**Kick-off: GPS robotic lawn mower**

Owners of family gardens want a mowing robot without having to bury a wire round the lawn. We'll build a battery mower that finds its way by satellite, using the correction base we already sell. Plan for 20,000 a year.

**Work**
- Mow at least 250 m² an hour, overlap and turns included, for 45 minutes on a charge.
- Climb 20 degrees of grass. Stopped or switched off on that slope, it may creep at 5 cm/s at most.
- Cut at any height from 25 to 80 mm, set from the phone.
- Keep its course beside house walls, where half the sky is hidden. See obstacles ahead, also at dusk, and notice any touch from the front or side.

**Limits**
- At most 750 mm long and 550 mm wide. The dock's roof leaves 360 mm of height.
- At most 15 kg, carried by one person.
- IP45: it stays out in rain and sun, and owners will hose it down.
- IEC 60335-2-107. Blades stand still within 2 s of a stop command or of the mower being picked up, and a 12 mm finger probe can't reach them from outside.

**Dock (existing, unchanged)**
- It gives 29.4 V at 2 A, for our 25.2 V battery class.
- Two sprung fingers reach 25 mm into the mower's nose, 120 mm above the ground. They close towards the centre line with 5 N each, on faces 24 mm apart.

**Cost**
Factory cost below 380 euros, tools apart.

**Means**
We have a moulding hall, an assembly line and a test lawn. Our suppliers cover forging, casting, sheet metal, turning, milling, gears, extrusion, tube and wire, thermoforming, blow moulding, rubber and foam, coating, electronics, motors and battery packs.

---

**Twenty degrees of wet grass**

The slope sizes the drive, so I start there. At the 15 kg limit the mower weighs 147 N. With a rolling drag of a tenth of the weight, 20 degrees ask 147 × (0.342 + 0.094) = 64 N. Four driven wheels would grip best, but a suitable gearmotor weighs about 0.74 kg. Two more would add 1.5 kg and a good part of the cost aim. I drive the two rear wheels, steer by their difference in speed, and let two casters carry the nose. The rear wheels keep most of the weight uphill, and the battery goes behind the axle to help them.

With wheels of 232 mm, each motor gives 64 × 0.116 / 2 = 3.7 N m. A 42 mm planetary gearmotor is rated at 5 N m. At 50 rpm it drives 0.61 m/s. A blade circle of 220 mm then sweeps 0.22 × 0.61 × 3,600 = 480 m² an hour. If a third goes on overlap and turns, 320 remain.

Each motor is 131 mm long behind its mounting face. The two lie in line across the body with 26 mm between their tails, and the track is 398 mm.

I don't want ground loads in the gearbox. Each wheel has its own 12 mm stainless shaft in two 6001 bearings. Their centres are only 12 mm apart, and the tyre's middle lies 14 mm outboard. At worst one wheel takes the whole weight and the slope's side pull, and both tilt it the same way. The outer bearing then sees 147 × 26 / 12 + 50 × 116 / 12 = 0.8 kN, against a static rating of about 2.4 kN. A sintered bush with a flatted bore sits on the motor shaft and floats in a broached hexagon in the wheel shaft, so the two axes needn't agree exactly. At the driver's limit of 5.2 N m the flat carries 5,200 / (½ × 2.65 × 12 × 1.76) = 186 MPa.

Spring brakes would hold the mower on any slope, but they mean two more bought units. Brushed motors are cheaper than brushless ones, and they brake themselves when their leads are shorted. A relay does this whenever power is off. The cost aim decides for that.

**Blades that rise 70 mm through a sealed floor**

A rigid steel bar of 220 × 40 × 2 mm weighs 0.14 kg and stores about 40 J at 3,600 rpm. A swinging blade of 35 × 18 × 0.6 mm weighs 2.4 g and brings 1.5 J to a stone. Three of these hang on a moulded disc. Each pulls with 0.0024 × 377² × 0.093 = 32 N, which a shoulder screw in a brass insert holds: on the nylon round it that is 32 / (5.6 × 8) = 0.7 MPa, of some 100. A 100 W brushless motor turns the disc directly, so there's no belt to guard from grass.

For the cutting height I could raise the whole body, but that lifts 13 kg. A tilting arm is simple, but it doesn't keep the disc level. I move the motor and disc straight up and down, from 20 to 90 mm. The motor stands in a cup that slides through the floor, and a rod wiper closes the gap. At full load the motor loses some 25 W, so the cup is die-cast aluminium. But the shield leaves only the middle of its floor open to the disc's draught, and at the highest cut just 1.5 mm of its wall stands below the tub. The motor's temperature there has to be worked out before release; the shield may need openings. A casting needs draft and a wiper needs a true cylinder, so the wall is turned to 85 mm.

Two ground rods guide four bronze bushes. One rod is pressed into the tub. The other floats 0.6 mm each way, because a moulded tub won't hold the spacing closely enough. The Tr8 × 2 lifting screw stands 58 mm behind the rods, and the bushes on each rod are 32 mm long together. The slide would jam only at a friction of about 32 / (2 × 58) = 0.28, and oiled bronze has about 0.1.

I estimate 80 N for weight, wiper and bushes. The 0.07 N m gearmotor, doubled by gears of 18 and 36 teeth, gives about 2π × 0.14 × 0.28 / 0.002 = 120 N, with 28% left after the friction of thread and gears. The thread holds the height with the motor off. The motor's lead coils freely inside the cup's guide drum, so it follows the stroke.

**Keeping water and fingers out**

One tub of glass-filled polypropylene carries everything. A welded frame with separate boxes would need more joints and seals. At 20,000 a year moulds pay for nearly all the large pieces. They ask for even walls, draft and openings along the pull; bearing seats are moulded small and then finished by boring or reaming. The lid squeezes a 5 mm foam seal to 3.4 mm under 14 screws. Flat gaskets are die-cut, and moulded or cast stops limit their squeeze. Small sheet pieces are stamped.

Side guards stand beside the disc. A shield under the cup rises and falls with it, and reaches 8 mm below the blades at the sides. The nose must let standing grass in, so it has a comb. Its gaps are 10 mm between the teeth and at most 11.5 mm at the two ends, less than the probe.

To sense lifting, both caster stems slide 10 mm down when the nose leaves the ground, and sealed Hall switches see their magnets go. Watching the outer shell would miss a lift by the tub's own grip altogether; the casters miss it until the nose leaves the ground too. The stop button opens its switch after 1 mm of its 3 mm travel.

**Sky, walls and a shell that gives**

The satellite antenna lies high, under plastic only. Beside a wall it isn't enough. Several side cameras would see all round, but one camera looking up at a convex mirror does it with one lens and one lead. A second camera with a distance sensor looks ahead, and two lamps help at dusk. A polycarbonate dome covers them.

The vision computer makes 5 W in a closed tub. Its spreader reaches through a sealed window to a finned sink under the nose: 5 / (8 × 0.031) = 20 K warm, in the shade.

A front bumper bar would miss touches from the side. The whole shell therefore floats on four rubber buffers, and two Hall sensors read magnets on it. It gives 10 mm backward before it meets stops that protect the charging contacts. The shell is polypropylene, which flows well in so large a mould. The light panel and the skirt are ASA for the sun. Shell, hub caps and dome need UV-stabilised grades, which the model doesn't name yet.

**Battery, assembly and service**

The dock's 29.4 V means seven lithium cells in series. Three in parallel give 6 Ah, or 151 Wh. The cutter at full load takes about 125 W, the wheels 15 W on the level and the electronics 10 W, so a charge lasts about an hour.

The tub is filled first: the computer from above, the casters from below, the wheel drives through the side walls, then cutter, drum and main board from above. The whole sensor head is built on the lid. Its leads have loops and are plugged in with the lid held over the tub. Guards, disc, wheels and shell follow, and the battery comes last, through a hatch with eight screws. An owner changes a blade with one screw from below, after parting the battery at a sealed switch under the tail.

**Against the brief**

- Area: 320 m² an hour by calculation; to be tested.
- Running time: about an hour by calculation; to be tested.
- Slope: torque met, 3.7 of 5 N m; grip on wet grass to be tested. Even with all the weight on the driven wheels it asks a friction of 64 / 138 = 0.46, so their true share has to be worked out too.
- Creep when stopped: to be tested. I estimate that it stands still up to 13 degrees and creeps at 3 cm/s on 24. It does creep, which is the price of leaving out brakes.
- Cutting height: range met, 20 to 90 mm by motor; setting it from the phone to be tested.
- Course beside walls, obstacles at dusk, touch: to be tested.
- Size: met, about 660 × 468 × 317 mm over skirt, hub caps and dome.
- Mass: met at 13 kg, with a grip under the tail.
- IP45: to be tested; the cup's wiper is the seal that I'd watch.
- Blade stop: missed when only the tail or one side is lifted; otherwise about 0.7 s by estimate, to be tested. If only the tail is raised, the casters stay loaded and the Hall switches notice nothing. If only one side is raised, one caster stays loaded, and the blades stop only when both have dropped. This is the weakest point of the lift sensing. A lift by the tail grip so misses the 2 s, and before release the tail needs lift sensing of its own that also stops the blades. A tilt sensor alone can't tell a rear axle raised by 130 mm from a descent of 20 degrees, and a switch in the grip would miss hands under the shell. So it has to be worked out how to sense that either rear wheel has lost its load, which would notice a raised side too. The model doesn't have this tail sensing yet.
- Finger probe and the rest of the standard: to be tested. The comb's gaps are 9 to 11.5 mm. The shield is open ahead and behind, so at the tail only the tub's low floor and the distance keep fingers away. Distance alone does so under the comb, whose teeth end 36 mm above the ground, and between side guards and wheels. If the probe reaches the blades, the shield must close further.
- Dock: met for voltage and current, as seven cells fill at 29.4 V and the 3 A fuse passes 2 A. Met for contact position: 120 mm above the ground and 25 mm inside the shell, the faces are 24 mm apart.
- Cost: not costed; every piece has to be priced against the 380 euros before release. Brushed motors without brakes, two driven wheels, one camera with a mirror and a moulded tub serve it.

design.py (build123d, millimetres) builds the pieces and their assembly, and ends with product, the parts list, where each made piece names the folder of its shop programs. Its other words: bodies: what moves as one, the first standing still; joins: how the copies of a body hold; joints: a tree, each at 0 in the pose drawn; holds_by: the pair that keeps a setting, or hand, or load; lifted: off the floor for this move; flexible: thin and springy; stops: copies that meet at the end of a range; couples: gears, screws, belts and cables; followers: pushed along until they touch; rolls: how it runs on the floor; springs: their two ends; cables: drawn only; order: each copy with the way it comes from, and how far; show: about six seconds of the product at work; along: threaded on before the wire is fixed; yearly: how many are made in a year; spec: the ratings, loads, sizes and flows of such a product; drives: what moves each axis; tools: tool points with their payload; unit: two parts of one bought reducer or screw. Part 1 of 4:

FILE: design.py
"""Robotic lawn mower. Origin on the ground under the rear axle; +X is the mower's left, -Y is ahead."""
import functools
import math

from build123d import *


def both(points):
    """Places on the left side and their mirror images."""
    return [(side * p[0], *p[1:]) for p in points for side in ((1, -1) if abs(p[0]) > 1e-6 else (1,))]


# ---------------------------------------------------------------- Axes
AXLE_Z = 116
WHEEL_FACE = 227  # outer face of each tyre
CUTTER_Y = -220
CUT_LOW, CUT_HIGH, CUT_HEIGHT = 20, 90, 60  # blade above the ground: least, most, as it stands
CUT_R = 110
CASTER_X, CASTER_Y, CASTER_TRAIL, CASTER_R = 141, -385, 16, 35

# ---------------------------------------------------------------- Shell and top panel
SHELL_WALL, PANEL_WALL, LEDGE_DEPTH, LEDGE = 3.7, 3, 3.3, 2.3
FOOT_Z = 25
# Ribs of the left half, nose to tail. Each runs up from the foot of the wall over the crease (with the length of its blend)
# and two handles of the shoulder to the panel's edge, then over the handles of crest and valley to the opening.
RIBS = [
    ((0, -492), (0, -484, 162), 2, (0, -479, 166), (0, -473, 171), (0, -468, 175), (0, -459, 182), (0, -447, 191), (0, -438, 197)),
    ((55, -485), (52, -477, 164), 2, (50, -472, 168), (47, -465, 173), (45, -460, 177), (38, -452, 184), (29, -441, 193), (22, -433, 198)),
    ((108, -465), (103, -456, 170), 2, (98, -451, 174), (93, -444, 179), (88, -438, 182), (75, -432, 189), (58, -424, 197), (45, -417, 202)),
    ((159, -433), (151, -423, 177), 2, (144, -417, 182), (137, -411, 187), (131, -405, 190), (111, -402, 197), (85, -398, 204), (66, -395, 208)),
    ((196, -388), (186, -381, 183), 2, (177, -376, 190), (167, -370, 195), (158, -365, 198), (135, -363, 205), (105, -361, 212), (83, -360, 215)),
    ((211, -330), (201, -328, 184), 4, (188, -324, 192), (175, -320, 199), (162, -316, 204), (141, -317, 211), (115, -317, 219), (94, -316, 222)),
    ((211, -272), (203, -272, 181), 10, (186, -269, 193), (171, -266, 202), (157, -264, 208), (141, -266, 216), (118, -268, 224), (96, -268, 228)),
    ((212, -220), (205, -220, 179), 16, (191, -218, 195), (178, -216, 205), (165, -215, 216), (150, -217, 230), (121, -220, 232), (93, -221, 235)),
    ((220, -179), (214, -179, 183), 14, (203, -177, 198), (195, -175, 210), (186, -174, 223), (164, -175, 256), (120, -178, 239), (89, -181, 242)),
    ((229, -147), (224, -146, 191), 8, (210, -144, 207), (202, -142, 221), (194, -141, 237), (173, -140, 277), (118, -142, 246), (86, -146, 248)),
    ((232, -111), (226, -110, 225), 5, (211, -107, 238), (202, -105, 250), (195, -103, 262), (177, -101, 294), (116, -104, 252), (83, -108, 253)),
    ((232, -61), (226, -60, 256), 4, (212, -58, 265), (203, -56, 276), (195, -55, 285), (177, -54, 302), (114, -57, 258), (81, -62, 259)),
    ((232, 0), (226, 0, 263), 4, (213, 0, 269), (205, 0, 280), (197, -1, 287), (177, -3, 300), (112, -8, 262), (80, -17, 264)),
    ((232, 60), (226, 60, 248), 4, (209, 57, 253), (203, 53, 274), (191, 42, 281), (168, 35, 292), (108, 27, 264), (78, 14, 266)),
    ((232, 111), (226, 110, 211), 4, (204, 108, 220), (199, 100, 271), (172, 71, 280), (149, 63, 285), (101, 48, 265), (72, 31, 268)),
    ((229, 145), (224, 140, 167), 6, (198, 136, 202), (189, 130, 273), (150, 91, 280), (130, 80, 279), (88, 60, 266), (62, 42, 269)),
    ((201, 157), (199, 151, 165), 10, (177, 147, 206), (163, 142, 276), (128, 107, 278), (109, 90, 273), (73, 65, 267), (52, 48, 270)),
    ((150, 160), (149, 154, 165), 10, (136, 151, 205), (124, 147, 268), (100, 119, 274), (84, 96, 270), (56, 69, 268), (39, 51, 271)),
    ((80, 161), (80, 155, 165), 10, (75, 153, 205), (71, 149, 265), (57, 123, 270), (47, 98, 271), (33, 71, 270), (22, 53, 272)),
    ((0, 161), (0, 155, 165), 10, (0, 153, 205), (0, 149, 266), (0, 123, 271), (0, 99, 272), (0, 72, 272), (0, 54, 272)),
]
WALL, BLEND, HAUNCH, SHOULDER, CREST, VALLEY = range(6)  # the bands of the skin, from the foot up
SEAM, LIP_IN, LIP_DOWN = 0.4, 2, 6  # gap round the panel; the bevel of its opening
GATE_FLAT = 1.2  # the panel's tip is flattened where its gate is trimmed
ARCH_Y, ARCH_R, TAIL_RIM_Z, SILL_Z, SILL_CROWN, NOSE_RIM_Z = 3, 134, 131, 34, 43, 70
SLOT_Z, SLOT_W, SLOT_H, SLOT_BEVEL, NOSE_R = 120, 104, 22, 3.5, 215
PANEL_SCREWS = [(3, 0.5), (7, 0.45), (12, 0.45), (17, 0.4)]  # rib and place across the crest
POSTS, BUFFER_H = [(5, 0.5), (14, 0.42)], 30  # the shell floats on four rubber buffers
MAGNET_SPOT, MAGNET_Z, MAGNET_D, MAGNET_H = (2, 0.5), 174, 10, 5  # bump magnets in the panel

# ---------------------------------------------------------------- Skirt
SKIRT_TOP, SKIRT_EDGE, SKIRT_FOOT, SKIRT_WALL, SKIRT_END = 91, 82, 32, 2.6, -303
SKIRT_OUT = [10, 10, 10, 10, 10, 9, 4]  # how far it stands off the shell at each rib
TEETH, TOOTH_PITCH, TOOTH_ROOT, TOOTH_TIP, TOOTH_Z, TOOTH_HEEL, COMB_Z = 19, 14, 5.6, 4, 36, 7, 64
SKIRT_SCREWS, SKIRT_SCREW_Z = [0, 3, 4], 77  # ribs of the shell that carry them

# ---------------------------------------------------------------- Dome
DOME_WALL, HOUSING_INSET, HOUSING_WALL, FLANGE = 2.8, 7, 2.2, 11
# Level sections: height, front, rear, half width.
DOME_ROWS = [(176, -416.5, -96.5, 95), (187, -413.5, -98, 93.7), (200, -410, -100.5, 92), (225, -403, -106, 87), (245, -397, -116, 81), (265, -388, -138, 72), (282, -376, -163, 61),
             (296, -359, -190, 49), (306, -341, -216, 36), (313, -320, -243, 22), (316, -300, -265, 10), (317, -287, -278, 2.5)]
DOME_SCREWS, DOME_SCREW_OUT = [-58, -20, 20, 58], 6.3  # angles round each side of the flange, and the distance from the wall
HOOD_Y, HOOD_Z, HOOD_W, HOOD_H, HOOD_R, HOOD_WALL = -426, 224, 68, 34, 10, 2.4
HOOD_BEZEL, HOOD_STEP, HOOD_COLLAR, HOOD_COLLAR_H = 5, 0.7, 4.5, 1.5  # the step behind its face, the collar round its root
WINDOW_T, WINDOW_SEAM = 2, 0.6  # the camera's glass, and the elastic seam that lets the hood grow and shrink round it
DECK = [(-410, 240), (-287, 258), (-100, 262)]  # crown of the sensor housing
HOUSING_SEAM_Y, HOUSING_SEAM_Z, HOUSING_SEAM = -305, 205, (1.2, 0.5)  # the groove down each of its sides
LENS_Y, LENS_PAD, LENS_PAD_Z = -290, 46, 260.5
LAMP_BAY, LAMP_TURN, LAMP_BAY_L, LAMP_Z, LAMP_W, LAMP_D, LAMP_H = (49, -346), 27, 68, 221, 18, 10, 15
MIRROR_Z, MIRROR_D, MIRROR_KNOB_D, MIRROR_KNOB_H, ARM_THICK, ARM_FOOT = 302, 36, 9, 10, 3.4, 25

# ---------------------------------------------------------------- Console, keypad and stop button
CONSOLE_W, CONSOLE_FRONT, CONSOLE_REAR, CONSOLE_WALL, APRON_W, APRON_FRONT = 146, -85, 52, 2.6, 176, -160
CONSOLE_TOP, CONSOLE_SLOPE = 252, 7  # height over the axle, degrees
CONSOLE_SCREWS = both([(81, -60), (81, 36)])
KEYPAD_W, KEYPAD_L, KEYPAD_Y, KEYPAD_SCOOP, KEYS, KEY_X, KEY_PITCH = 120, 70, -48, 4, 4, 38, 14
STOP_W, STOP_L, STOP_Y, STOP_RISE, STOP_TRAVEL, STOP_COLLAR_Z = 68, 47, 17, 11, 3, 237
SWITCH_TRAVEL, SWITCH_PRELOAD = 4, 0.5  # at rest the button holds the plunger this far in
STOP_SPRING_X, STOP_SPRING_D, STOP_SPRING_WIRE, STOP_SPRING_LEN, STOP_SPRING_FREE = 21, 10, 0.8, 20, 26
KEYPAD_TAIL, TAIL_HOLE, TAIL_SLEEVE, VENT_AT = (0, -52), 16, 22, (46, -36)  # the hole passes the keypad's plug

# ---------------------------------------------------------------- Drive wheels
WHEEL_R, TYRE_R, RIM_R, WHEEL_W, LUGS, LUG_ROOT, LUG_TIP = 116, 107, 97, 56, 16, 6.5, 3.6
WEB_IN, WEB_OUT, HUB_IN, HUB_OUT, HUB_BORE = -19, -15.8, -28, -8, 12.1  # measured from the tyre's outer face
SPOKES, SPOKE_W, SLIT_R, SLIT_L, SLIT_ENDS, COVER_WALL, COVER_CROWN, COVER_SCREW_R = 4, 38, 68, 28, (2, 5), 2.6, 3, 45
CAP_D, CAP_TOP, CAP_HOLE, CAP_HOOK = 72, 7, 40, 5
WHEEL_POSE = 3.5

# ---------------------------------------------------------------- Wheel drives
PAD_X, MOUNT_W, MOUNT_H, MOUNT_BORE, MOUNT_HOLES = 143, 74, 56, 45, (56, 42)
DOWEL_X, DOWEL_D, DOWEL_L = 31.5, 4, 16  # two pins in the motor plate locate it on the tub, and the housing on it
GASKET, GASKET_GAP, FOAM, FOAM_GAP = 1.5, 1.2, 3, 2  # sheet rubber and closed-cell foam, and the gaps that moulded stops leave them
PLATE, MOUNT_GASKET_D = 2.5, 53
DRIVE_D, DRIVE_GEAR, DRIVE_CAN, DRIVE_ENCODER, DRIVE_BOSS, DRIVE_PCD, DRIVE_SHAFT, DRIVE_FLAT = 42, 50, 67, 14, 25, 32, 22, 16
PLATE_X = PAD_X + GASKET_GAP
HOUSING_X = PLATE_X + PLATE + GASKET_GAP
SHAFT_X, COUPLING_D, COUPLING_L, SHAFT_D, SHAFT_L, CROSS_PIN_AT, HUB_THREAD = 149, 19, 20, 12, 70, 54, 11
SHOULDER_D, SHOULDER_L, TIP_ROOM_D, TIP_ROOM_L = 16, 1.5, 8.5, 18  # the step that meets the bearing; room for the motor shaft's tip
HEX, HEX_L, HEX_PLAY, HEX_DEPTH, HEX_RELIEF, HEX_LEAD_IN = 13, 12, 0.1, 14, 15, 1.2  # the drive bush and its socket
BEARINGS_X, HOUSING_END = (169, 181), 198  # two 6001
SEAT_6001, SEAT_608, SEAT_686, SEAT_ROD, SEAT_SWIVEL, LEAD_IN = 27.92, 21.92, 12.92, 7.94, 11.94, 0.5  # press seats, bored after moulding
SLIP_686 = 13.02  # a slip seat: the lift's lower bearing comes on its screw, and slides into the tub

# ---------------------------------------------------------------- Tub and lid
TUB_PLAN, TUB_CORNER, TUB_WALL, TUB_DRAFT = [(78, -448), (133, -190), (133, 122)], 24, 3.5, 1.5
RIM_Z, TONGUE_Z, CHANNEL_Z, SEAL, LID_WALL, ROOF_Z, HOOD_TOP, HOOD_FRONT = 146, 151.6, 155, 5, 3, 170, 230, -80
NOSE_FLOOR, VAULT, WELL_FLOOR = 92, 118.5, 62  # undersides
FLOOR_Z = VAULT + TUB_WALL
LID_SCREWS = [(40, -458, 90), (95, -417, 168), (124, -282, 168), (143, -150, 180), (143, -62, 180), (143, 96, 180), (55, 132, 270)]  # x, y, way to the wall
POST_FOOT = RIM_Z + BUFFER_H
BUMP_STOP_AT, BUMP_STOP, BRACKET_FOOT, BRACKET_WALL = (66, -446), (14, 24), 118, 2.8  # two stops meet the shell's nose after 10 mm, short of the charge port
GRIP_W, GRIP_OUT = 92, 22  # the carrying grip under the tail
MAIN_SWITCH_X, MAIN_SWITCH_Z, MAIN_SWITCH_CASE, MAIN_SWITCH_PIVOT, MAIN_SWITCH_THROW = 92, 110, (29, 17.5, 20), 8, 20
GLAND_ALONG, GLAND_Z, PANEL_HOLE = 35, 116, 12.2  # glands for the drop switches' leads, measured along the side wall from the nose
BATTERY, BATTERY_Y, STRAP_W, STRAP, STRAP_X, STRAP_Z = (136, 70, 68), 73, 30, 1.5, 82, 80  # 21 cells 18650 in their holders, under the protection board
HATCH_W, HATCH_L, HATCH_WALL, HATCH_LAND = BATTERY[0] + 2, BATTERY[1] + 2, 2.6, 4  # the opening that the battery passes
HATCH_SCREWS = both([(30, BATTERY_Y + side * (HATCH_L / 2 + 7.5)) for side in (1, -1)] + [(HATCH_W / 2 + 7.5, BATTERY_Y + side * 18) for side in (1, -1)])
HARNESS_Z, LEAD_FORK_Y, LEAD_FORKS = 144, -130, [(106, 2), (88, 4), (-88, 4)]  # forks that keep the leads from the cutter unit: x and the lead's size
BOARD_W, BOARD_L, BOARD_Y, BOARD_Z = 176, 108, -2, 150
BOARD_HOLES = both([(80, -48), (83, 42), (0, -48), (0, 27)])
SOCKETS = {"left wheel": (21, -34), "right wheel": (-21, -34), "lift": (46, -34), "home": (-39, -34), "cutter": (-59, -34), "left drop": (79, -35), "right drop": (-79, -35),
           "vision": (79, -18), "sensors": (-79, -18), "charge": (79, 20), "battery": (64, 42), "main switch": (34, 30), "stop": (-24, 42), "keypad": (-48, 42)}
SENSOR_W, SENSOR_L, SENSOR_Y, SENSOR_Z, SENSOR_HOLE_X, SENSOR_SOCKET_X = 132, 20, -428, 158, 36, 14
HALL_X = 60  # each sensor lies a little ahead of its magnet, where the field falls all through the bumper's travel
VISION_W, VISION_L, VISION_Y, VISION_HOLES, SPREADER = 85, 56, -409, (76, 48), (36, 30, 11)  # the computer lies in the shade on the nose's floor
SINK_W, SINK_L, SINK_BASE, SINK_H, SINK_FINS, SINK_PITCH, SINK_HOLES = 116, 60, 4, 22, 11, 9, (104, 44)  # its sink hangs in the open air: 0.031 m2, 20 K at 5 W
THERMAL_PAD, THERMAL_GAP, SINK_WINDOW, SINK_LAND = 2, 1.5, (40, 34), 5
SINK_Z = NOSE_FLOOR - FOAM_GAP
VISION_Z = SINK_Z + THERMAL_GAP + SPREADER[2]
CABLE_PORT, CABLE_PORT_D, HOME_LEAD, ANTENNA_LEAD = (0, -350), 26, (-22, -138), (-11, -277)  # where the leads from under the dome pass the lid
GUARD_SCREWS, GUARD_L = [(96, -42), (96, 42)], 150
PORT_W, PORT_H, PORT_DEPTH, PORT_WALL, CONTACT_X, STUD_GASKET_D = 102, 20, 20, 2.4, 24, 12
CONTACT, CONTACT_W, CONTACT_R, CONTACT_BASE, CONTACT_LEG, CONTACT_TIP, CONTACT_BENDS = 0.5, 12, 1.5, (-6, 9), 11, 4, (80, -35)

# ---------------------------------------------------------------- Casters but for the wheel
CASTER_W, CROWN_Z, FORK_TOP, FORK_GAP, FORK_LEG, PIN_D, PIN_HEAD, STEM_L, STEM_SEAT, AXLE_L = 44, 80, 98, 50, 4, 8, 14, 84, 7.92, 63
CLIP_D, CLIP_W = 7, 0.95
HALF_SCREW_R, HALF_SCREW_ANGLE, HALF_SCREW_SEAT = 17.5, 30, 3
SWIVEL_L, SWIVEL_FLANGE, CASTER_DROP = 12, 2, 10  # each stem slides in two flanged bushes, and falls when the mower is picked up
TOWER_FOOT = FORK_TOP + SWIVEL_FLANGE
DROP_MAGNET, DROP_GAP, DROP_SWITCH, DROP_PITCH = (5, 3), 2.5, (12, 38, 6), 28  # a magnet in the stem's end, and the Hall switch over it
DROP_Z = CROWN_Z + STEM_L + DROP_GAP

# ---------------------------------------------------------------- Cutter and lift
CUP_RISE, CUP_R, CUP_WALL, CUP_H, BUSH_L, HOME_TOP = 27, 42.5, 3, 90, 16, 109  # the cup's underside stands CUP_RISE over the blades
BUSH_TOP = CUP_H - 3 + 2 * BUSH_L  # two bushes on each rod
CUP_RIM, CUP_STOCK, CUP_LEAD_IN, CUP_FLANGE_R, SHIELD_PILOT = 2.2, 0.3, (0.8, 3), 46, 12
CUP_TURNED = [(CUP_R - CUP_LEAD_IN[0], 0), (CUP_R, CUP_LEAD_IN[1]), (CUP_R, CUP_H - 6), (CUP_R + 2, CUP_H - 4)]  # lead-in, the wiper's track, run-out under the flange
ROD_X, ROD_D, ROD_L, BUSH_SEAT, LIFT_Y, NUT_PCD, HOME_AT = 56, 8, 123, 11.98, -162, 16, (-38, -186)
ROD_FLOAT = 0.6  # the right rod stands in oblong seats and follows its bushes so far to each side
HOME_W, HOME_L, HOME_Z, HOME_PITCH, HOME_SOCKET = 18, 40, 233, 31, 7
WIPER_D, WIPER_H, CUTTER_PAD, CUTTER_FACE = 95, 7, 46, CUP_WALL + GASKET_GAP
DRUM_PLAN, DRUM_FOOT, DRUM_TOP, DRUM_WALL, DRUM_SCREWS = [(36, -272), (70, -236), (70, -204), (44, -143)], 135, 230, 3, both([(64, -262), (64, -165)])
DRUM_PINS, DRUM_PIN_D = [(74, -262), (-74, -165)], 4.2
COIL_R, CLIP_Y, P_CLIP_D, P_CLIP_BAND, P_CLIP_REACH = 27, -198, 5, 1.2, 10.5  # the cutter's lead coils freely up to a clip under the drum's roof
GEAR_MODULE, GEAR_TEETH, PINION_TEETH, GEAR_Z, LIFT_LEAD = 1, 36, 18, 235, 2
LIFT_MOTOR_X, LIFT_MOTOR_PCD = GEAR_MODULE * (GEAR_TEETH + PINION_TEETH) / 2, 17
ANTENNA_Y, ANTENNA_D, ANTENNA_PITCH = -232, 52, 30
CUTTER_D, CUTTER_L, CUTTER_PCD, CUTTER_BOSS, SHIELD_R, SHIELD_SCREW_R = 57, 55, 38, 22, 118, 34.5
SHIELD_RIM, SHIELD_SKIRT, SHIELD_SKIRT_L = 25, 35, (116, 144)  # under the cup: open to the grass ahead and behind, 8 below the blades at the sides
DISC_R, DISC_TOP, HUB_D, HUB_PCD, HUB_FLANGE, HUB_TOP, HUB_NECK, HUB_SPIGOT, HUB_SET_Z = 94, 11, 44, 32, 5, 26, 20, 14, 21
BLADES, BLADE_L, BLADE_W, BLADE_T, BLADE_EYE, BLADE_HOLE, BLADE_BEVEL = 3, 35, 18, 0.6, 9.4, 6.3, 15
INSERT_HOLE, INSERT_L, INSERT_FLANGE = 5.6, 8, (8, 0.8)
PIVOT_R = round(CUT_R - BLADE_L + BLADE_EYE)


# ================================================================ Modelling aids
BOTTOM = (Align.CENTER, Align.CENTER, Align.MIN)
CUT = Mode.SUBTRACT
DRILL_POINT = 0.3  # diameters, at 118 degrees


def lean(height, degrees):
    return abs(height) * math.tan(math.radians(degrees))


def polar(r, degrees):
    return r * math.cos(math.radians(degrees)), r * math.sin(math.radians(degrees))


def level(z):
    return Plane.XY.offset(z)


def outline(points, plane=Plane.XY, radius=0):
    """A polygon on a plane, its corners rounded if a radius is given."""
    with BuildSketch(plane) as sketch:
        with BuildLine():
            Polyline(*points, close=True)
        make_face()
        if radius:
            fillet(sketch.vertices(), radius)
    return sketch.sketch


def tablet(width, length, radius, plane=Plane.XY, at=(0, 0)):
    with BuildSketch(plane) as sketch, Locations(at):
        RectangleRounded(width, length, radius)
    return sketch.sketch


def turn(profile, mode=Mode.ADD):
    """Revolves a profile of (radius, z) about Z."""
    return revolve(outline(profile, Plane.XZ), Axis.Z, mode=mode)


def peg(d, root, tip, draft=1.0, mode=Mode.ADD):
    """A boss or hole at the current places: d across at the height root, narrowing toward the height tip."""
    with Locations(Location((0, 0, root), (0 if tip > root else 180, 0, 0))):
        if draft:
            Cone(d / 2, d / 2 - lean(tip - root, draft), abs(tip - root), align=BOTTOM, mode=mode)
        else:
            Cylinder(d / 2, abs(tip - root), align=BOTTOM, mode=mode)


def rod(d, z0, z1, mode=Mode.ADD):
    peg(d, z0, z1, 0, mode)


def bore(d, z0, z1):
    peg(d, z0, z1, 0, CUT)


def blind_hole(d, mouth, floor):
    """A drilled hole, with the drill's point beyond its floor."""
    bore(d, mouth, floor)
    with Locations(Location((0, 0, floor), (0 if floor > mouth else 180, 0, 0))):
        Cone(d / 2, 0, DRILL_POINT * d, align=BOTTOM, mode=CUT)


def bearing_seat(d, mouth, floor):
    """A bore with a lead-in at its mouth."""
    bore(d, mouth, floor)
    peg(d + 2 * LEAD_IN, mouth, mouth + math.copysign(LEAD_IN, floor - mouth), 45, CUT)


def web(a, b, thick, root, tip, draft=0.6, mode=Mode.ADD):
    """A straight rib from a to b in plan, thick at the height root and thinner toward the height tip."""
    run = Vector(*b) - Vector(*a)
    thin = thick - 2 * lean(tip - root, draft)
    across = Plane(Vector(*a), x_dir=(-run.Y, run.X, 0), z_dir=run)
    return extrude(outline([(-thick / 2, root), (thick / 2, root), (thin / 2, tip), (-thin / 2, tip)], across), run.length, dir=run.normalized(), mode=mode)


def pilot(d, z0, z1):
    """A cored hole for a thread-forming screw: d across at half depth."""
    peg(d + lean(z1 - z0, 0.6), z0, z1, 0.6, CUT)


def gusset(points, plane, thick, root, tip):
    """A drafted rib with an outline of (along, height) on an upright plane."""
    a, b = (tuple(plane.origin + plane.x_dir * end(x for x, _ in points))[:2] for end in (min, max))
    with BuildPart() as rib:
        web(a, b, thick, root, tip)
        extrude(outline(points, plane), thick, both=True, mode=Mode.INTERSECT)
    return rib.part


def across(points, reach=300, mode=Mode.ADD):
    """A side view of (y, z), drawn right through the width."""
    return extrude(outline(points, Plane.YZ.offset(-reach)), 2 * reach, dir=(1, 0, 0), mode=mode)


# ================================================================ The skin of shell, panel and skirt
def bands(rib):
    """The six parabolic arcs of one rib, each as start, handle and end."""
    foot, crease, blend, *rest = rib
    foot, crease, (low, high, edge, crest, valley, opening) = Vector(*foot, FOOT_Z), Vector(crease), map(Vector, rest)
    below, above = crease + (foot - crease).normalized() * blend, crease + (low - crease).normalized() * min(blend, 0.7 * (low - crease).length)
    return [(foot, (foot + below) / 2, below), (below, crease, above), (above, low, (low + high) / 2), ((low + high) / 2, high, edge),
            (edge, crest, (crest + valley) / 2), ((crest + valley) / 2, valley, opening)]


ARCS = [bands(rib) for rib in RIBS]


def skin(k, band, t):
    """The point of rib k at t across a band, the outward normal there, and the way up the rib."""
    def point(j):
        a, b, c = ARCS[abs(j) if j < len(ARCS) else j - 2][band]
        p = a * (1 - t) ** 2 + b * (2 * t * (1 - t)) + c * t ** 2
        return p if 0 <= j < len(ARCS) else Vector(-p.X, p.Y, p.Z)
    a, b, c = ARCS[k][band]
    up = ((b - a) * (1 - t) + (c - b) * t).normalized()
    along = (point(k + 1) - point(k)).normalized() + (point(k) - point(k - 1)).normalized()
    return point(k), along.cross(up).normalized(), up


def ring(band, t, depth=0.0, slide=0.0):
    """One point on each rib: at t across a band, sunk by depth and slid up the rib."""
    return [p - normal * depth + up * slide for p, normal, up in (skin(k, band, t) for k in range(len(RIBS)))]


def strip(band, depth=0.0, start=0.0, end=1.0, count=5):
    return [ring(band, start + (end - start) * i / (count - 1), depth) for i in range(count)]


def shifted(points, out=0.0, up=0.0, z=None):
    """A ring moved outward in plan, and up or to the height z."""
    ends = [Vector(-points[1].X, points[1].Y), *points, Vector(-points[-2].X, points[-2].Y)]
    ways = [Vector(b.Y - a.Y, a.X - b.X).normalized() for a, b in zip(ends, ends[2:])]
    return [p + way * out + Vector(0, 0, up if z is None else z - p.Z) for p, way in zip(points, ways)]


def sewn(strips, capped=False):
    """The solid whose left half is lofted through strips of rings; the strips join end to end, or level faces cap the first and last ring."""
    def curve(points):
        tangents = [Vector(points[1].X, 0, 0), Vector(-points[-2].X, 0, 0)]
        return Wire([Edge.make_spline(points, tangents, parameters=list(range(len(points))), scale=False)])
    links = [[a[-1], b[0]] for a, b in zip(strips, strips[1:] + strips[:0 if capped else 1]) if (a[-1][1] - b[0][1]).length > 1e-6]
    half = [face for rings in strips + links if len(rings) > 1 for face in Shell.make_loft([curve(r) for r in rings], len(rings) == 2).faces()]
    rims = [curve(strips[0][0]), curve(strips[-1][-1])] if capped else []
    solid = Solid(Shell(half + [face.mirror(Plane.YZ) for face in half] + [Face(Wire([*r.edges(), *r.mirror(Plane.YZ).edges()])) for r in rims]))
    return solid.fix() if solid.volume > 0 else Solid(solid.wrapped.Reversed())


def wall_at(k, z):
    """Point and normal of the shell's wall on rib k at the height z."""
    foot, _, top = ARCS[k][WALL]
    return skin(k, WALL, (z - foot.Z) / (top.Z - foot.Z))[:2]


def spots(places, band=CREST):
    """Points and normals on both sides, for places given as rib and share of the band."""
    found = [skin(k, band, t)[:2] for k, t in places]
    return [(Vector(side * round(p.X), round(p.Y), p.Z), Vector(side * n.X, n.Y, n.Z)) for p, n in found for side in (1, -1)]


POST_AT = [(p.X, p.Y) for p, _ in spots(POSTS)]
PANEL_SEATS = [(p.X, p.Y, round(p.Z) - 18) for p, _ in spots(PANEL_SCREWS)]
MAGNET_AT = [(p.X, p.Y) for p, _ in spots([MAGNET_SPOT], VALLEY)]
SKIRT_SEATS = [Plane(Vector(side * p.X, p.Y, p.Z), z_dir=(-side * n.X, -n.Y, -n.Z)) for k in SKIRT_SCREWS for p, n in [wall_at(k, SKIRT_SCREW_Z)] for side in (1, -1)[:1 + (k > 0)]]


# ================================================================ Shell, top panel and skirt
LEDGE_END = 0.92


def wall_strips(depth, sink):
    """The shell's wall and shoulder at a depth; the shoulder sinks on to the ledge under the panel's edge."""
    foot = shifted(ring(WALL, 0, depth), z=FOOT_Z - depth)
    shoulder = [ring(SHOULDER, t, depth + (sink - depth) * t ** 3) for t in (0, 0.25, 0.5, 0.75, 1)] if depth else strip(SHOULDER)
    return [[foot, ring(BLEND, 0, depth)], strip(BLEND, depth, count=4), strip(HAUNCH, depth), shoulder]


def ledge_strips():
    """Upper and lower face of the ledge that carries the panel"""
    upper, lower = (strip(CREST, depth, end=LEDGE_END) for depth in (LEDGE_DEPTH, LEDGE_DEPTH + LEDGE))
    upper[0] = ring(CREST, 0, LEDGE_DEPTH, 1.2)
    lower[-1] = shifted(upper[-1], up=-LEDGE - 0.2)
    return upper, lower


@functools.cache
def shell_heart():
    """All that lies inside the middle of the shell's wall and ledge, carried up through the opening."""
    upper, lower = ledge_strips()
    middle = [[(a + b) / 2 for a, b in zip(p, q)] for p, q in zip(upper, lower)]
    wall = wall_strips(SHELL_WALL / 2, LEDGE_DEPTH + LEDGE / 2)
    return sewn([*wall, middle[1:], [shifted(middle[-1], -3), shifted(middle[-1], -7, z=360)]], capped=True)


def shell_rim(rise=0.0):
    """What the shell's lower edge leaves open: behind the skirt, under the sill, the wheel arches and the high tail."""
    front = ARCH_Y - ARCH_R
    with BuildPart() as rim:
        with BuildSketch(Plane.YZ):
            with BuildLine():
                Polyline((-300, SILL_Z), (-325, SILL_Z), (-345, NOSE_RIM_Z), (-600, NOSE_RIM_Z), (-600, -30), (260, -30), (260, TAIL_RIM_Z), (ARCH_Y + ARCH_R, TAIL_RIM_Z))
                ThreePointArc((ARCH_Y + ARCH_R, TAIL_RIM_Z), (ARCH_Y, AXLE_Z + ARCH_R), (front, AXLE_Z + 5))
                Polyline((front, AXLE_Z + 5), (front - 4, SILL_Z + 8), (front - 10, SILL_Z))
                ThreePointArc((front - 10, SILL_Z), (-225, SILL_CROWN), (-300, SILL_Z))
            make_face()
            if rise:
                offset(amount=rise, kind=Kind.INTERSECTION)
        extrude(amount=320, both=True)
    return rim.part


def nose_slot():
    """The charging slot with the two steps of its bevelled rim, following the round of the nose."""
    face, _ = wall_at(0, SLOT_Z)
    frames = []
    for depth, grow in ((-8, SLOT_BEVEL + 0.5), (-0.4, SLOT_BEVEL), (1.2, 2.2), (1.5, 0.6), (3, 0), (9, -0.3)):
        flat = tablet(SLOT_W + 2 * grow, SLOT_H + 2 * grow, 2 + max(grow, 0) / 2).face().outer_wire()
        bent = lambda p: Vector(p.X, face.Y + depth + p.X ** 2 / (2 * NOSE_R) + p.Y * 0.06, SLOT_Z + p.Y)
        frames.append([Edge.make_spline([bent(e @ (i / 4)) for i in range(5)]) for e in flat.edges()])
    sides = [Face.make_surface_from_curves(a, b) for near, far in zip(frames, frames[1:]) for a, b in zip(near, far)]
    return Solid(Shell(sides + [Face.make_surface(Wire(frame)) for frame in (frames[0], frames[-1])])).fix()


def post_d(z):
    """Outside of a shell post at the height z."""
    return 22 + 2 * lean(z - POST_FOOT, 1)


@functools.cache
def shell_moulding():
    upper, lower = ledge_strips()
    inner = wall_strips(SHELL_WALL, LEDGE_DEPTH + LEDGE)
    body = sewn([*wall_strips(0, 0), upper, lower[:0:-1], *(s[::-1] for s in inner[::-1])])
    heart = shell_heart()
    with BuildPart() as cups:  # posts and screw cups under the ledge
        with Locations(*POST_AT):
            peg(post_d(320), 320, POST_FOOT)
        with Locations(*PANEL_SEATS):
            peg(15, 30, -2.5)
        add(heart, mode=Mode.INTERSECT)
    with BuildPart() as shell:
        add(body)
        add([shell_rim(), nose_slot()], mode=CUT)
        add(cups.part)
        with Locations(*POST_AT):
            peg(post_d(320) - 5, 320, POST_FOOT + 3, mode=CUT)
            bore(6.6, POST_FOOT - 1, POST_FOOT + 4)
        with Locations(*PANEL_SEATS):
            peg(10.2, 30, 0, mode=CUT)
            bore(3.9, -3, 1)
    return shell.part


def make_shell():
    moulding = shell_moulding()
    with BuildPart() as shell:
        add(moulding)
        with Locations(*SKIRT_SEATS):
            bore(3.3, -3, SHELL_WALL + 3)
    return shell.part


def panel_strips(depth):
    crest, valley = strip(CREST, depth, count=6), strip(VALLEY, depth)
    crest[0] = ring(CREST, 0, depth, SEAM + depth / 3)
    if depth:
        valley[-1] = shifted(ring(VALLEY, 1), 1.4, -depth)
    return [crest, valley]


def make_top_panel():
    top, under = panel_strips(0), panel_strips(PANEL_WALL)
    lip = [shifted(top[1][-1], -LIP_IN, -LIP_DOWN), shifted(top[1][-1], 0.4, -LIP_DOWN)]
    body = sewn([*top, lip, *(s[::-1] for s in under[::-1])])
    bosses = []
    feet = [(seat[2], 8, 0) for seat in PANEL_SEATS] + [(MAGNET_Z, MAGNET_D + 4.6, MAGNET_D - 0.6)] * 2
    for (p, normal), (foot, d, core) in zip(spots(PANEL_SCREWS) + spots([MAGNET_SPOT], VALLEY), feet):
        with BuildPart() as boss:
            with Locations((p.X, p.Y)):
                peg(d, p.Z + 8, foot, 0.6)
                if core:
                    peg(core, foot, p.Z + 8, 0.6, CUT)
            split(bisect_by=Plane(p - normal * 2, z_dir=normal), keep=Keep.BOTTOM)
        bosses.append(boss.part)
    with BuildPart() as panel:
        add(body)
        split(bisect_by=Plane(top[0][0][0] + Vector(0, GATE_FLAT), z_dir=(0, 1, 0)))
        add(bosses)
        with Locations(*PANEL_SEATS):
            pilot(2.8, -1, 12.5)
        with Locations(*MAGNET_AT):
            bore(MAGNET_D + 0.2, MAGNET_Z - 1, MAGNET_Z + MAGNET_H)
    return panel.part


COMB_HALF = (TEETH + 1) * TOOTH_PITCH / 2 - TOOTH_ROOT / 2


def skirt_band(section):
    """A band round the nose; section gives its corners as (share of the stand-off, millimetres more, height)."""
    corners = []
    for share, more, z in section:
        points = [wall_at(k, z)[0] for k in range(len(SKIRT_OUT) + 1)]
        row = [shifted(points, share * out + more)[k] for k, out in enumerate(SKIRT_OUT)]
        row[-1] = Vector(row[-1].X, RIBS[len(row) - 1][0][1], z)
        row = [Vector(-p.X, p.Y, z) for p in row[:0:-1]] + [Vector(p.X, p.Y, z) for p in row]
        corners.append(Edge.make_spline(row, parameters=list(range(len(row)))))
    sides = [Face.make_surface_from_curves(a, b) for a, b in zip(corners, corners[1:] + corners[:1])]
    ends = [Face(Wire.make_polygon([c @ t for c in corners])) for t in (0, 1)]
    return Solid(Shell(sides + ends)).fix()


def skirt_ends():
    with BuildPart() as ends:
        with BuildSketch(Plane.YZ):
            with BuildLine():
                Spline((SKIRT_END - 32, SKIRT_TOP + 0.5), (SKIRT_END - 16, SKIRT_TOP - 6), (SKIRT_END - 5, 64), (SKIRT_END, SKIRT_FOOT - 2))
                Polyline((SKIRT_END, SKIRT_FOOT - 2), (-200, 0), (-200, 120), (SKIRT_END - 32, SKIRT_TOP + 0.5))
            make_face()
        extrude(amount=260, both=True)
    return ends.part


@functools.cache
def skirt_moulding():
    full = skirt_band([(0, 0.15, SKIRT_TOP), (0, 1, SKIRT_TOP), (1, 0, SKIRT_EDGE), (1, 0.5, SKIRT_FOOT), (0, 0.15, SKIRT_FOOT)])
    room = skirt_band([(0, -3, SKIRT_TOP - 3), (0, 0.8, SKIRT_TOP - 3.4), (1, -SKIRT_WALL, SKIRT_EDGE - 1.4), (1, 0.5 - SKIRT_WALL, SKIRT_FOOT - 3), (0, -3, SKIRT_FOOT - 3)])
    heels = skirt_band([(0, -3, TOOTH_Z + 2 * TOOTH_HEEL), (0, TOOTH_HEEL + 1, TOOTH_Z - 2), (0, -3, TOOTH_Z - 2)])
    side = [(COMB_HALF, COMB_Z), (COMB_HALF + 1, SKIRT_FOOT + 8), (COMB_HALF + 3, SKIRT_FOOT + 2), (COMB_HALF + 9, SKIRT_FOOT - 1), (COMB_HALF + 9, 0)]
    with BuildPart() as teeth:
        with BuildSketch(Plane.XZ.offset(410)), GridLocations(TOOTH_PITCH, 0, TEETH, 1):
            Polygon((-TOOTH_TIP / 2, TOOTH_Z), (TOOTH_TIP / 2, TOOTH_Z), (TOOTH_ROOT / 2, SKIRT_TOP), (-TOOTH_ROOT / 2, SKIRT_TOP), align=None)
        extrude(amount=120)
        add(heels, mode=CUT)
    with BuildPart() as hollow:
        add(room)
        extrude(outline(side + [(-x, z) for x, z in side[::-1]], Plane.XZ.offset(420)), 100, dir=(0, -1, 0))
        add(teeth.part, mode=CUT)
        for seat in SKIRT_SEATS:  # lugs for the screws
            way = Vector(seat.z_dir.X, seat.z_dir.Y).normalized()
            web(tuple(seat.origin + way * 8)[:2], tuple(seat.origin - way * 14)[:2], 6, SKIRT_TOP, SKIRT_SCREW_Z - 5, mode=CUT)
    with BuildPart() as skirt:
        add(full)
        add(skirt_ends(), mode=CUT)
        add(hollow.part, mode=CUT)
    return skirt.part


def make_skirt():
    moulding = skirt_moulding()
    with BuildPart() as skirt:
        add(moulding)
        with Locations(*SKIRT_SEATS):
            bore(2.3, 1, -7.5)
    return skirt.part


# ================================================================ Dome and sensor head
DOME_Z, DOME_FRONT, DOME_REAR, DOME_HALF = DOME_ROWS[0]
DOME_Y, DOME_LONG = (DOME_FRONT + DOME_REAR) / 2, (DOME_REAR - DOME_FRONT) / 2
DOME_SCREW_AT = both([((DOME_HALF + DOME_SCREW_OUT) * math.cos(math.radians(a)), DOME_Y + (DOME_LONG + DOME_SCREW_OUT) * math.sin(math.radians(a))) for a in DOME_SCREWS])
HOUSING_Z, DOME_SEAL_OUT = ROOF_Z + FOAM_GAP, 1.8


@functools.cache
def egg(inset, foot):
    """The dome's shape, sunk by inset and carried down to the height foot."""
    with BuildPart() as part:
        for k, (z, front, rear, half) in enumerate(DOME_ROWS):
            below, above = DOME_ROWS[max(k - 1, 0)], DOME_ROWS[min(k + 1, len(DOME_ROWS) - 1)]
            tilt = math.atan2(below[3] - above[3], above[0] - below[0])
            sink = inset * math.cos(tilt)
            with BuildSketch(level(z - inset * math.sin(tilt) if k else foot)), Locations((0, (front + rear) / 2)):
                Ellipse((rear - front) / 2 - sink, half - sink, rotation=90)
        loft()
    return part.part


def dome_flange(z, inset):
    """The bolting ring of dome and housing"""
    with BuildSketch(level(z)) as flange:
        with Locations((0, DOME_Y)):
            Ellipse(DOME_LONG + FLANGE, DOME_HALF + FLANGE, rotation=90)
            Ellipse(DOME_LONG - inset, DOME_HALF - inset, rotation=90, mode=CUT)
        with Locations(*DOME_SCREW_AT):
            Circle(2.3, mode=CUT)
    return flange.sketch


def hood_section(y, grow):
    return tablet(HOOD_W + 2 * grow, HOOD_H + 2 * grow, HOOD_R + grow, Plane.XZ.offset(-y), (0, HOOD_Z))


def make_dome():
    outer, inner = egg(0, DOME_Z + 1), egg(DOME_WALL, DOME_Z - 1)
    with BuildPart() as collar:
        extrude(hood_section(HOOD_Y + 48, HOOD_COLLAR + 1), 48, taper=2)
        add(egg(-HOOD_COLLAR_H, DOME_Z + 1), mode=Mode.INTERSECT)
    with BuildPart() as dome:
        add([outer, collar.part])
        extrude(dome_flange(DOME_Z, 6), 3)
        extrude(hood_section(HOOD_Y + 48, 1.7 + HOOD_STEP), 48 - HOOD_BEZEL, taper=2)
        extrude(hood_section(HOOD_Y + HOOD_BEZEL, lean(HOOD_BEZEL, 2)), HOOD_BEZEL, taper=2)
        add(inner, mode=CUT)
        extrude(hood_section(HOOD_Y, -HOOD_WALL), -22, taper=0.6, mode=CUT)
        extrude(hood_section(HOOD_Y + 21, -HOOD_WALL - 1.6), -27, taper=0.6, mode=CUT)
    return dome.part


def make_dome_gasket():
    """Lies under the dome's wall, inside the screws"""
    with BuildPart() as gasket:
        with BuildSketch(), Locations((0, DOME_Y)):
            Ellipse(DOME_LONG + DOME_SEAL_OUT, DOME_HALF + DOME_SEAL_OUT, rotation=90)
            Ellipse(DOME_LONG - DOME_WALL, DOME_HALF - DOME_WALL, rotation=90, mode=CUT)
        extrude(amount=FOAM)
    return gasket.part


def over_deck(sink):
    with BuildPart() as sky:
        with BuildSketch(Plane.YZ):
            with BuildLine():
                crown = [(y, z - sink) for y, z in DECK]
                ThreePointArc(*crown)
                Polyline(crown[0], (crown[0][0], 340), (crown[2][0], 340), crown[2])
            make_face()
        extrude(amount=120, both=True)
    return sky.part


ARM_ANGLES = (45, 135)
LENS_SCREWS = both([(10.5, LENS_Y - 10.5), (10.5, LENS_Y + 10.5)])
LENS_BOARD_Z = 243


LAMP_BAYS = [Pos(side * LAMP_BAY[0], LAMP_BAY[1], LAMP_Z) * Rot(0, 0, side * (90 - LAMP_TURN)) for side in (1, -1)]  # -y looks outward
LAMP_AT = [bay * Pos(0, -LAMP_D / 2 - 0.5) for bay in LAMP_BAYS]


def lamp_bays(grow):
    """Open at the top, so that cavity and core both draw"""
    with BuildPart() as bays:
        for bay in LAMP_BAYS:
            extrude(tablet(LAMP_BAY_L + 2 * grow, 40 + 2 * grow, 3 + grow, Plane(bay).offset(-grow), (0, -20)), 45, taper=-1)
    return bays.part


def make_sensor_housing():
    outer, inner = egg(HOUSING_INSET, HOUSING_Z + 1), egg(HOUSING_INSET + HOUSING_WALL, HOUSING_Z - 1)
    with BuildPart() as room:
        add(inner)
        add([over_deck(HOUSING_WALL), lamp_bays(HOUSING_WALL)], mode=CUT)
    with BuildPart() as seam:
        with Locations((0, HOUSING_SEAM_Y, HOUSING_SEAM_Z)):
            Box(2 * DOME_HALF, HOUSING_SEAM[0], 60, align=BOTTOM)
        add(egg(HOUSING_INSET + HOUSING_SEAM[1], HOUSING_Z + 1), mode=CUT)
    with BuildPart() as housing:
        add(outer)
        add([over_deck(0), lamp_bays(0)], mode=CUT)
        add(seam.part, mode=CUT)
        extrude(dome_flange(HOUSING_Z, 12), DOME_Z - FOAM_GAP - HOUSING_Z)
        with Locations(*DOME_SCREW_AT):  # stops for the two gaskets
            rod(8.4, ROOF_Z, DOME_Z)
            bore(4.6, ROOF_Z, DOME_Z)
        extrude(tablet(LENS_PAD, LENS_PAD, 3, level(LENS_PAD_Z - 8), (0, LENS_Y)), 8, taper=2)
        add(room.part, mode=CUT)
        extrude(tablet(LENS_PAD - 6, LENS_PAD - 6, 2, level(LENS_PAD_Z - 9), (0, LENS_Y)), 6, taper=2, mode=CUT)
        with Locations(*LENS_SCREWS):
            peg(5.4, LENS_PAD_Z - 2, LENS_BOARD_Z)
            pilot(1.75, LENS_BOARD_Z, LENS_BOARD_Z + 7)
        with Locations((0, LENS_Y)):
            bore(14.4, LENS_PAD_Z - 4, LENS_PAD_Z)
            bore(26, LENS_PAD_Z - 1, LENS_PAD_Z)
            for angle in ARM_ANGLES:
                with Locations(Rot(0, 0, angle) * Pos(ARM_FOOT - 3, 0, LENS_PAD_Z)):
                    Box(5.1, ARM_THICK + 0.1, 6.2, mode=CUT)
        with Locations(*LAMP_AT):
            bore(4.9, 0, -HOUSING_WALL)
        extrude(tablet(24, 12, 3, level(205), (0, -398)), 50, taper=-1, mode=CUT)  # way for the front camera's lead
    return housing.part


def make_mirror_arm():
    """Lies in its own XY: x from the lens's axis, y above the lens pad."""
    rise = MIRROR_Z - LENS_PAD_Z
    with BuildPart() as arm:
        with BuildSketch():
            with BuildLine():
                Polyline((ARM_FOOT - 6.5, 0), (ARM_FOOT - 5.5, 0), (ARM_FOOT - 5.5, -3), (ARM_FOOT - 0.5, -3), (ARM_FOOT - 0.5, 0), (ARM_FOOT + 2, 0))
                Spline((ARM_FOOT + 2, 0), (34, 13), (39, 27), (35, 40), (25, rise + 5), (17, rise + 5.5))
                Polyline((17, rise + 5.5), (8, rise + 5.5), (8, rise + 2), (19, rise + 2))
                Spline((19, rise + 2), (25, rise - 1), (31, 34), (32, 25), (27, 13), (ARM_FOOT - 6.5, 0))
            make_face()
        extrude(amount=ARM_THICK / 2, both=True)
    return arm.part


def make_mirror_cap():
    with BuildPart() as cap:
        r = MIRROR_D / 2
        turn([(0, 0.8), (12.4, 0.8), (12.6, 0), (r, 0), (r - 0.1, 2), (14.4, 2), (14, 4.2), (0, 4.2)])
        peg(MIRROR_KNOB_D, 4.2, MIRROR_KNOB_H, 3)
        peg(MIRROR_KNOB_D - 3.6, MIRROR_KNOB_H, 4.2, 3, CUT)
        for angle in ARM_ANGLES:
            with Locations(Rot(0, 0, angle) * Pos(14, 0, 2)):
                Box(12.1, ARM_THICK + 0.1, 5, align=BOTTOM, mode=CUT)
    return cap.part


def make_mirror():
    with BuildPart() as glass:
        with BuildSketch(Plane.XZ):
            with BuildLine():
                Polyline((0, -10), (0, 0), (MIRROR_D / 2 - 1, 0))
                TangentArc((0, -10), (MIRROR_D / 2 - 1, 0), tangent=(1, 0))
            make_face()
        revolve(axis=Axis.Z)
    return glass.part

def make_lamp():
    with BuildPart() as lamp:
        extrude(tablet(LAMP_W, LAMP_D, 4.5), LAMP_H)
        fillet(lamp.edges().group_by(Axis.Z)[-1], 3)
        rod(4.8, 0, -4)
    return lamp.part


def make_sky_camera():
    with BuildPart() as camera:
        extrude(tablet(27, 27, 2), -1.6)
        with BuildSketch():
            Rectangle(14, 14)
        extrude(amount=7)
        rod(14, 7, LENS_PAD_Z - LENS_BOARD_Z)
        bore(8, LENS_PAD_Z - LENS_BOARD_Z - 0.6, 30)
        with GridLocations(21, 21, 2, 2):
            bore(2.4, -2, 0)
    return camera.part


def make_front_camera():
    """Colour camera and time-of-flight sensor in one case; z = 0 is its face."""
    grow = -HOOD_WALL - 0.4
    with BuildPart() as camera:
        extrude(tablet(HOOD_W + 2 * grow, HOOD_H + 2 * grow, HOOD_R + grow), -20)
        with Locations((-14, 0)):
            bore(13, -1.5, 0)
            rod(8, -1.5, -0.3)
        with Locations((1, 0)):
            bore(7, -1.2, 0)
        extrude(tablet(17, 12, 1.5, at=(17, 0)), -1, mode=CUT)
    return camera.part


def make_camera_window():
    grow = -HOOD_WALL - WINDOW_SEAM
    with BuildPart() as window:
        extrude(tablet(HOOD_W + 2 * grow, HOOD_H + 2 * grow, HOOD_R + grow), -WINDOW_T)
    return window.part


def make_window_seal():
    """Sealant, laid between the hood's mouth and the glass as this lies on the camera's face"""
    glass = make_camera_window()
    with BuildPart() as seal:
        extrude(tablet(HOOD_W - 2 * HOOD_WALL, HOOD_H - 2 * HOOD_WALL, HOOD_R - HOOD_WALL), -WINDOW_T, taper=0.6)
        add(glass, mode=CUT)
    return seal.part


# ================================================================ Console and stop button
CONSOLE_FACE = Plane((0, 0, CONSOLE_TOP), x_dir=(1, 0, 0), z_dir=(0, -math.sin(math.radians(CONSOLE_SLOPE)), math.cos(math.radians(CONSOLE_SLOPE))))


def sloped_block(width, length, radius, y, foot, rise, draft):
    """A drafted block from the height foot up to a face that lies rise above the console's."""
    with BuildPart() as block:
        extrude(tablet(width, length, radius, level(foot), (0, y)), 60, taper=draft)
        split(bisect_by=CONSOLE_FACE.offset(rise), keep=Keep.BOTTOM)
    return block.part


def make_console():
    length, y = CONSOLE_REAR - CONSOLE_FRONT, (CONSOLE_REAR + CONSOLE_FRONT) / 2
    _, front, rear, half = DOME_ROWS[3]

    def round_dome(z, gap):
        with BuildSketch(level(z)) as sketch, Locations((0, (front + rear) / 2)):
            Ellipse((rear - front) / 2 + gap, half + gap, rotation=90)
        return sketch.sketch
    with BuildPart() as collar:
        loft([round_dome(HOOD_TOP, 12), round_dome(HOOD_TOP + 8, 10)])
        across([(APRON_FRONT + 4, HOOD_TOP), (0, HOOD_TOP), (0, 250), (APRON_FRONT + 8, 250)], mode=Mode.INTERSECT)
    with BuildPart() as groove:
        loft([round_dome(HOOD_TOP - 1, 9.4), round_dome(HOOD_TOP + 5.4, 8)])
        loft([round_dome(HOOD_TOP - 1, 3), round_dome(HOOD_TOP + 5.4, 3.4)], mode=CUT)
        across([(APRON_FRONT + 7, HOOD_TOP - 1), (0, HOOD_TOP - 1), (0, 250), (APRON_FRONT + 11, 250)], mode=Mode.INTERSECT)
    with BuildPart() as room:
        add(sloped_block(CONSOLE_W - 2 * CONSOLE_WALL, length - 2 * CONSOLE_WALL, 13, y, HOOD_TOP - 1, -CONSOLE_WALL, 3))
        extrude(tablet(STOP_W + 7.4, STOP_L + 7.4, 9, level(270), (0, STOP_Y)), STOP_COLLAR_Z - 270, taper=0.6, mode=CUT)
        with Locations(KEYPAD_TAIL):  # a sleeve round the keypad's lead seals on the lid
            peg(TAIL_SLEEVE, CONSOLE_TOP, HOOD_TOP + FOAM_GAP, 0.6, CUT)
    with BuildPart() as console:
        extrude(tablet(APRON_W, CONSOLE_REAR + 5 - APRON_FRONT, 10, level(HOOD_TOP), (0, (CONSOLE_REAR + 5 + APRON_FRONT) / 2)), CONSOLE_WALL)
        add([collar.part, sloped_block(CONSOLE_W, length, 16, y, HOOD_TOP, 0, 3)])
        loft([round_dome(HOOD_TOP - 1, 0.2), round_dome(HOOD_TOP + 9, 0.6)], mode=CUT)
        add([groove.part, room.part], mode=CUT)
        extrude(tablet(STOP_W + 1.6, STOP_L + 1.6, 6.3, level(STOP_COLLAR_Z), (0, STOP_Y)), 30, taper=0.8, mode=CUT)
        with Locations(*CONSOLE_SCREWS):
            bore(3.9, HOOD_TOP, HOOD_TOP + 4)
        with Locations(KEYPAD_TAIL):
            peg(TAIL_HOLE + 0.5, CONSOLE_TOP, HOOD_TOP, 0.6, CUT)
    return console.part


def make_keypad_gasket():
    return make_ring(TAIL_HOLE, TAIL_SLEEVE + 2, FOAM)


def make_keypad():
    with BuildPart() as keypad:
        extrude(tablet(KEYPAD_W, KEYPAD_L, 13), 1.4)
        with Locations((0, KEYPAD_SCOOP - KEYPAD_L / 2 - 60)):
            bore(120, 0, 1.4)
        extrude(tablet(52, 30, 3, level(1.4), (-6, -2)), -0.3, mode=CUT)
        with Locations((KEY_X, 0)), GridLocations(0, KEY_PITCH, 1, KEYS):
            peg(9, 1.4, 1.9, 45)
    return keypad.part


SWITCH_TIP = HOOD_TOP + 11


def make_stop_button():
    foot = STOP_COLLAR_Z - 2
    with BuildPart() as room:
        add(sloped_block(STOP_W - 4, STOP_L - 4, 3.5, STOP_Y, foot - 1, STOP_RISE - 2.4, 0.8))
        with Locations(*both([(STOP_SPRING_X, STOP_Y)])):  # spring seats and the finger on the switch
            peg(STOP_SPRING_D + 3, 275, HOOD_TOP + STOP_SPRING_LEN - 3, 0.6, CUT)
            peg(STOP_SPRING_D + 0.8, HOOD_TOP + STOP_SPRING_LEN - 4, HOOD_TOP + STOP_SPRING_LEN, 0.6)
            peg(STOP_SPRING_D - 2, HOOD_TOP + STOP_SPRING_LEN, 262, 0.6)
        web((-5, STOP_Y), (5, STOP_Y), 2.2, 275, SWITCH_TIP, mode=CUT)
        web((0, STOP_Y - 5), (0, STOP_Y + 5), 2.2, 275, SWITCH_TIP, mode=CUT)
    with BuildPart() as button:
        add(sloped_block(STOP_W + 0.8, STOP_L + 0.8, 6, STOP_Y, foot, STOP_RISE, 0.8))
        fillet(button.faces().sort_by(Axis.Z)[-1].edges(), 2)
        extrude(tablet(STOP_W + 7, STOP_L + 7, 9, level(foot), (0, STOP_Y)), 2)
        add(room.part, mode=CUT)
    return button.part


def make_stop_spring():
    with BuildPart() as spring:
        rod(STOP_SPRING_D, 0, STOP_SPRING_LEN)
        bore(STOP_SPRING_D - 2 * STOP_SPRING_WIRE, 0, STOP_SPRING_LEN)
    return spring.part


# ================================================================ Drive wheel; z = 0 is the tyre's outer face
RIM_BACK, RIM_FRONT, RIM_MID = 2 - WHEEL_W, -3, (WEB_IN + WEB_OUT) / 2
RIM_SEAT = [(RIM_R + 0.6, RIM_BACK), (RIM_R + 3, RIM_BACK), (RIM_R + 3.5, RIM_MID), (RIM_R + 3.2, RIM_FRONT), (RIM_R + 0.3, RIM_FRONT)]


def make_drive_wheel():
    bore_r, pin_z = HUB_BORE / 2, SHAFT_X + CROSS_PIN_AT - WHEEL_FACE
    with BuildPart() as wheel:
        turn([(bore_r + 0.6, HUB_IN), (9.4, HUB_IN), (9.6, WEB_IN), (RIM_R, WEB_IN), *RIM_SEAT, (RIM_R, WEB_OUT), (9.6, WEB_OUT), (9.4, HUB_OUT), (bore_r, HUB_OUT), (bore_r, HUB_IN + 0.6)])
        extrude(tablet(32, 11, 3, level(WEB_IN)), HUB_IN - WEB_IN, taper=1)
        for k in range(8):
            web(polar(26, 22.5 + 45 * k), polar(RIM_R + 1.5, 22.5 + 45 * k), 2.6, WEB_IN, -44)
            web(polar(8, 22.5 + 45 * k), polar(RIM_R + 1.5, 22.5 + 45 * k), 2.4, WEB_OUT, WEB_OUT + 5.5)
        bore(2 * bore_r, HUB_IN, 0)
        extrude(tablet(25, 4.1, 0.5, level(HUB_IN)), pin_z + 2 - HUB_IN, taper=0.5, mode=CUT)  # takes the cross pin
        with PolarLocations(COVER_SCREW_R, SPOKES):
            bore(3.9, WEB_IN, WEB_OUT)
    return wheel.part


def make_tyre():
    mid = -WHEEL_W / 2
    with BuildPart() as tyre:
        turn([(RIM_R + 0.35, 0), (TYRE_R - 2, 0), (TYRE_R - 0.5, -1.5), (TYRE_R, mid + 1.8), (TYRE_R + 4, mid + 1.2), (TYRE_R + 4.1, mid), (TYRE_R + 4, mid - 1.2), (TYRE_R, mid - 1.8),
              (TYRE_R - 0.5, 1.5 - WHEEL_W), (TYRE_R - 2, -WHEEL_W), (RIM_R + 0.65, -WHEEL_W), *RIM_SEAT])
        for way, start in ((1, 0), (-1, 180 / LUGS)):
            with BuildSketch(level(mid)), PolarLocations(0, LUGS, start):
                Polygon((TYRE_R - 3, -LUG_ROOT / 2), (WHEEL_R, -LUG_TIP / 2), (WHEEL_R, LUG_TIP / 2), (TYRE_R - 3, LUG_ROOT / 2), align=None)
            extrude(amount=way * (WHEEL_W / 2 - 0.3), taper=0.6)
    return tyre.part


def cover_face(sink, edge):
    """The crowned disc with its four dished sectors, sunk for the inner side."""
    with BuildPart() as sectors:
        with BuildSketch(level(8 - sink)), PolarLocations(0, SPOKES), Locations((SPOKE_W / 2 - 5 - sink / 2,) * 2):
            Rectangle(120, 120, align=(Align.MIN, Align.MIN))
        extrude(amount=-16, taper=35)
        turn([(38, COVER_CROWN + 0.5 - sink), (84 + sink / 3, -5 - sink), (92 + sink / 3, 1.5 - sink), (92 + sink / 3, 8), (38, 8)], Mode.INTERSECT)
    with BuildPart() as face:
        turn([(0, COVER_CROWN - sink), (38, COVER_CROWN - sink), (edge - 1.2, -sink), (edge - 0.1, -1.2 - sink), (edge, -9 - sink), (0, -9 - sink)])
        add(sectors.part, mode=CUT)
    return face.part


def make_wheel_cover():
    outer, inner = cover_face(0, RIM_R - 0.4), cover_face(COVER_WALL, RIM_R - 2.4)
    wide, slim, half = SLIT_ENDS[1] / 2, SLIT_ENDS[0] / 2, SLIT_L / 2
    with BuildPart() as slit:
        extrude(outline([(slim - half, -slim), (half - wide, -wide), (half - wide, wide), (slim - half, slim)], level(-2.5)), 6)
        for x, r in ((slim - half, slim), (half - wide, wide)):
            with Locations((x, 0)):
                rod(2 * r, -2.5, 3.5)
    with BuildPart() as cover:
        add(outer)
        add(inner, mode=CUT)
        with PolarLocations(COVER_SCREW_R, SPOKES):
            peg(7.6, 1, WEB_OUT)
            pilot(2.8, WEB_OUT, WEB_OUT + 13)
        with PolarLocations(SLIT_R, SPOKES):
            add(slit.part, mode=CUT)
        bore(CAP_HOLE, -2, 5)
    return cover.part


def make_hub_cap():
    r, seat, under = CAP_HOLE / 2, COVER_CROWN, COVER_CROWN - COVER_WALL
    with BuildPart() as cap:
        turn([(0, CAP_TOP), (CAP_D / 2 - 1.5, CAP_TOP - 0.4), (CAP_D / 2 - 0.2, CAP_TOP - 1.5), (CAP_D / 2, seat), (CAP_D / 2 - 1.8, seat), (CAP_D / 2 - 2, CAP_TOP - 2.2),
              (r - 0.05, CAP_TOP - 2), (r - 0.2, under - 3), (r - 1.4, under - 3), (r - 1.6, CAP_TOP - 2), (0, CAP_TOP - 2)])
        hook = [(r - 1, CAP_TOP - 2), (r + 0.9, CAP_TOP - 2), (r + 0.8, seat), (r - 0.4, seat), (r - 0.4, under), (r + 0.35, under), (r + 0.35, under - 0.5), (r - 0.6, under - 3), (r - 1, under - 3)]
        for side in (1, -1):  # two hooks
            add(gusset([(side * x, z) for x, z in hook], Plane.XZ, CAP_HOOK, CAP_TOP, under - 3))
    return cap.part


# ================================================================ Wheel drive
def mount_face(plane, hole):
    with BuildSketch(plane) as face:
        RectangleRounded(MOUNT_W, MOUNT_H, 7)
        Circle(hole / 2, mode=CUT)
        with GridLocations(*MOUNT_HOLES, 2, 2):
            Circle(2.3, mode=CUT)
    return face.sketch
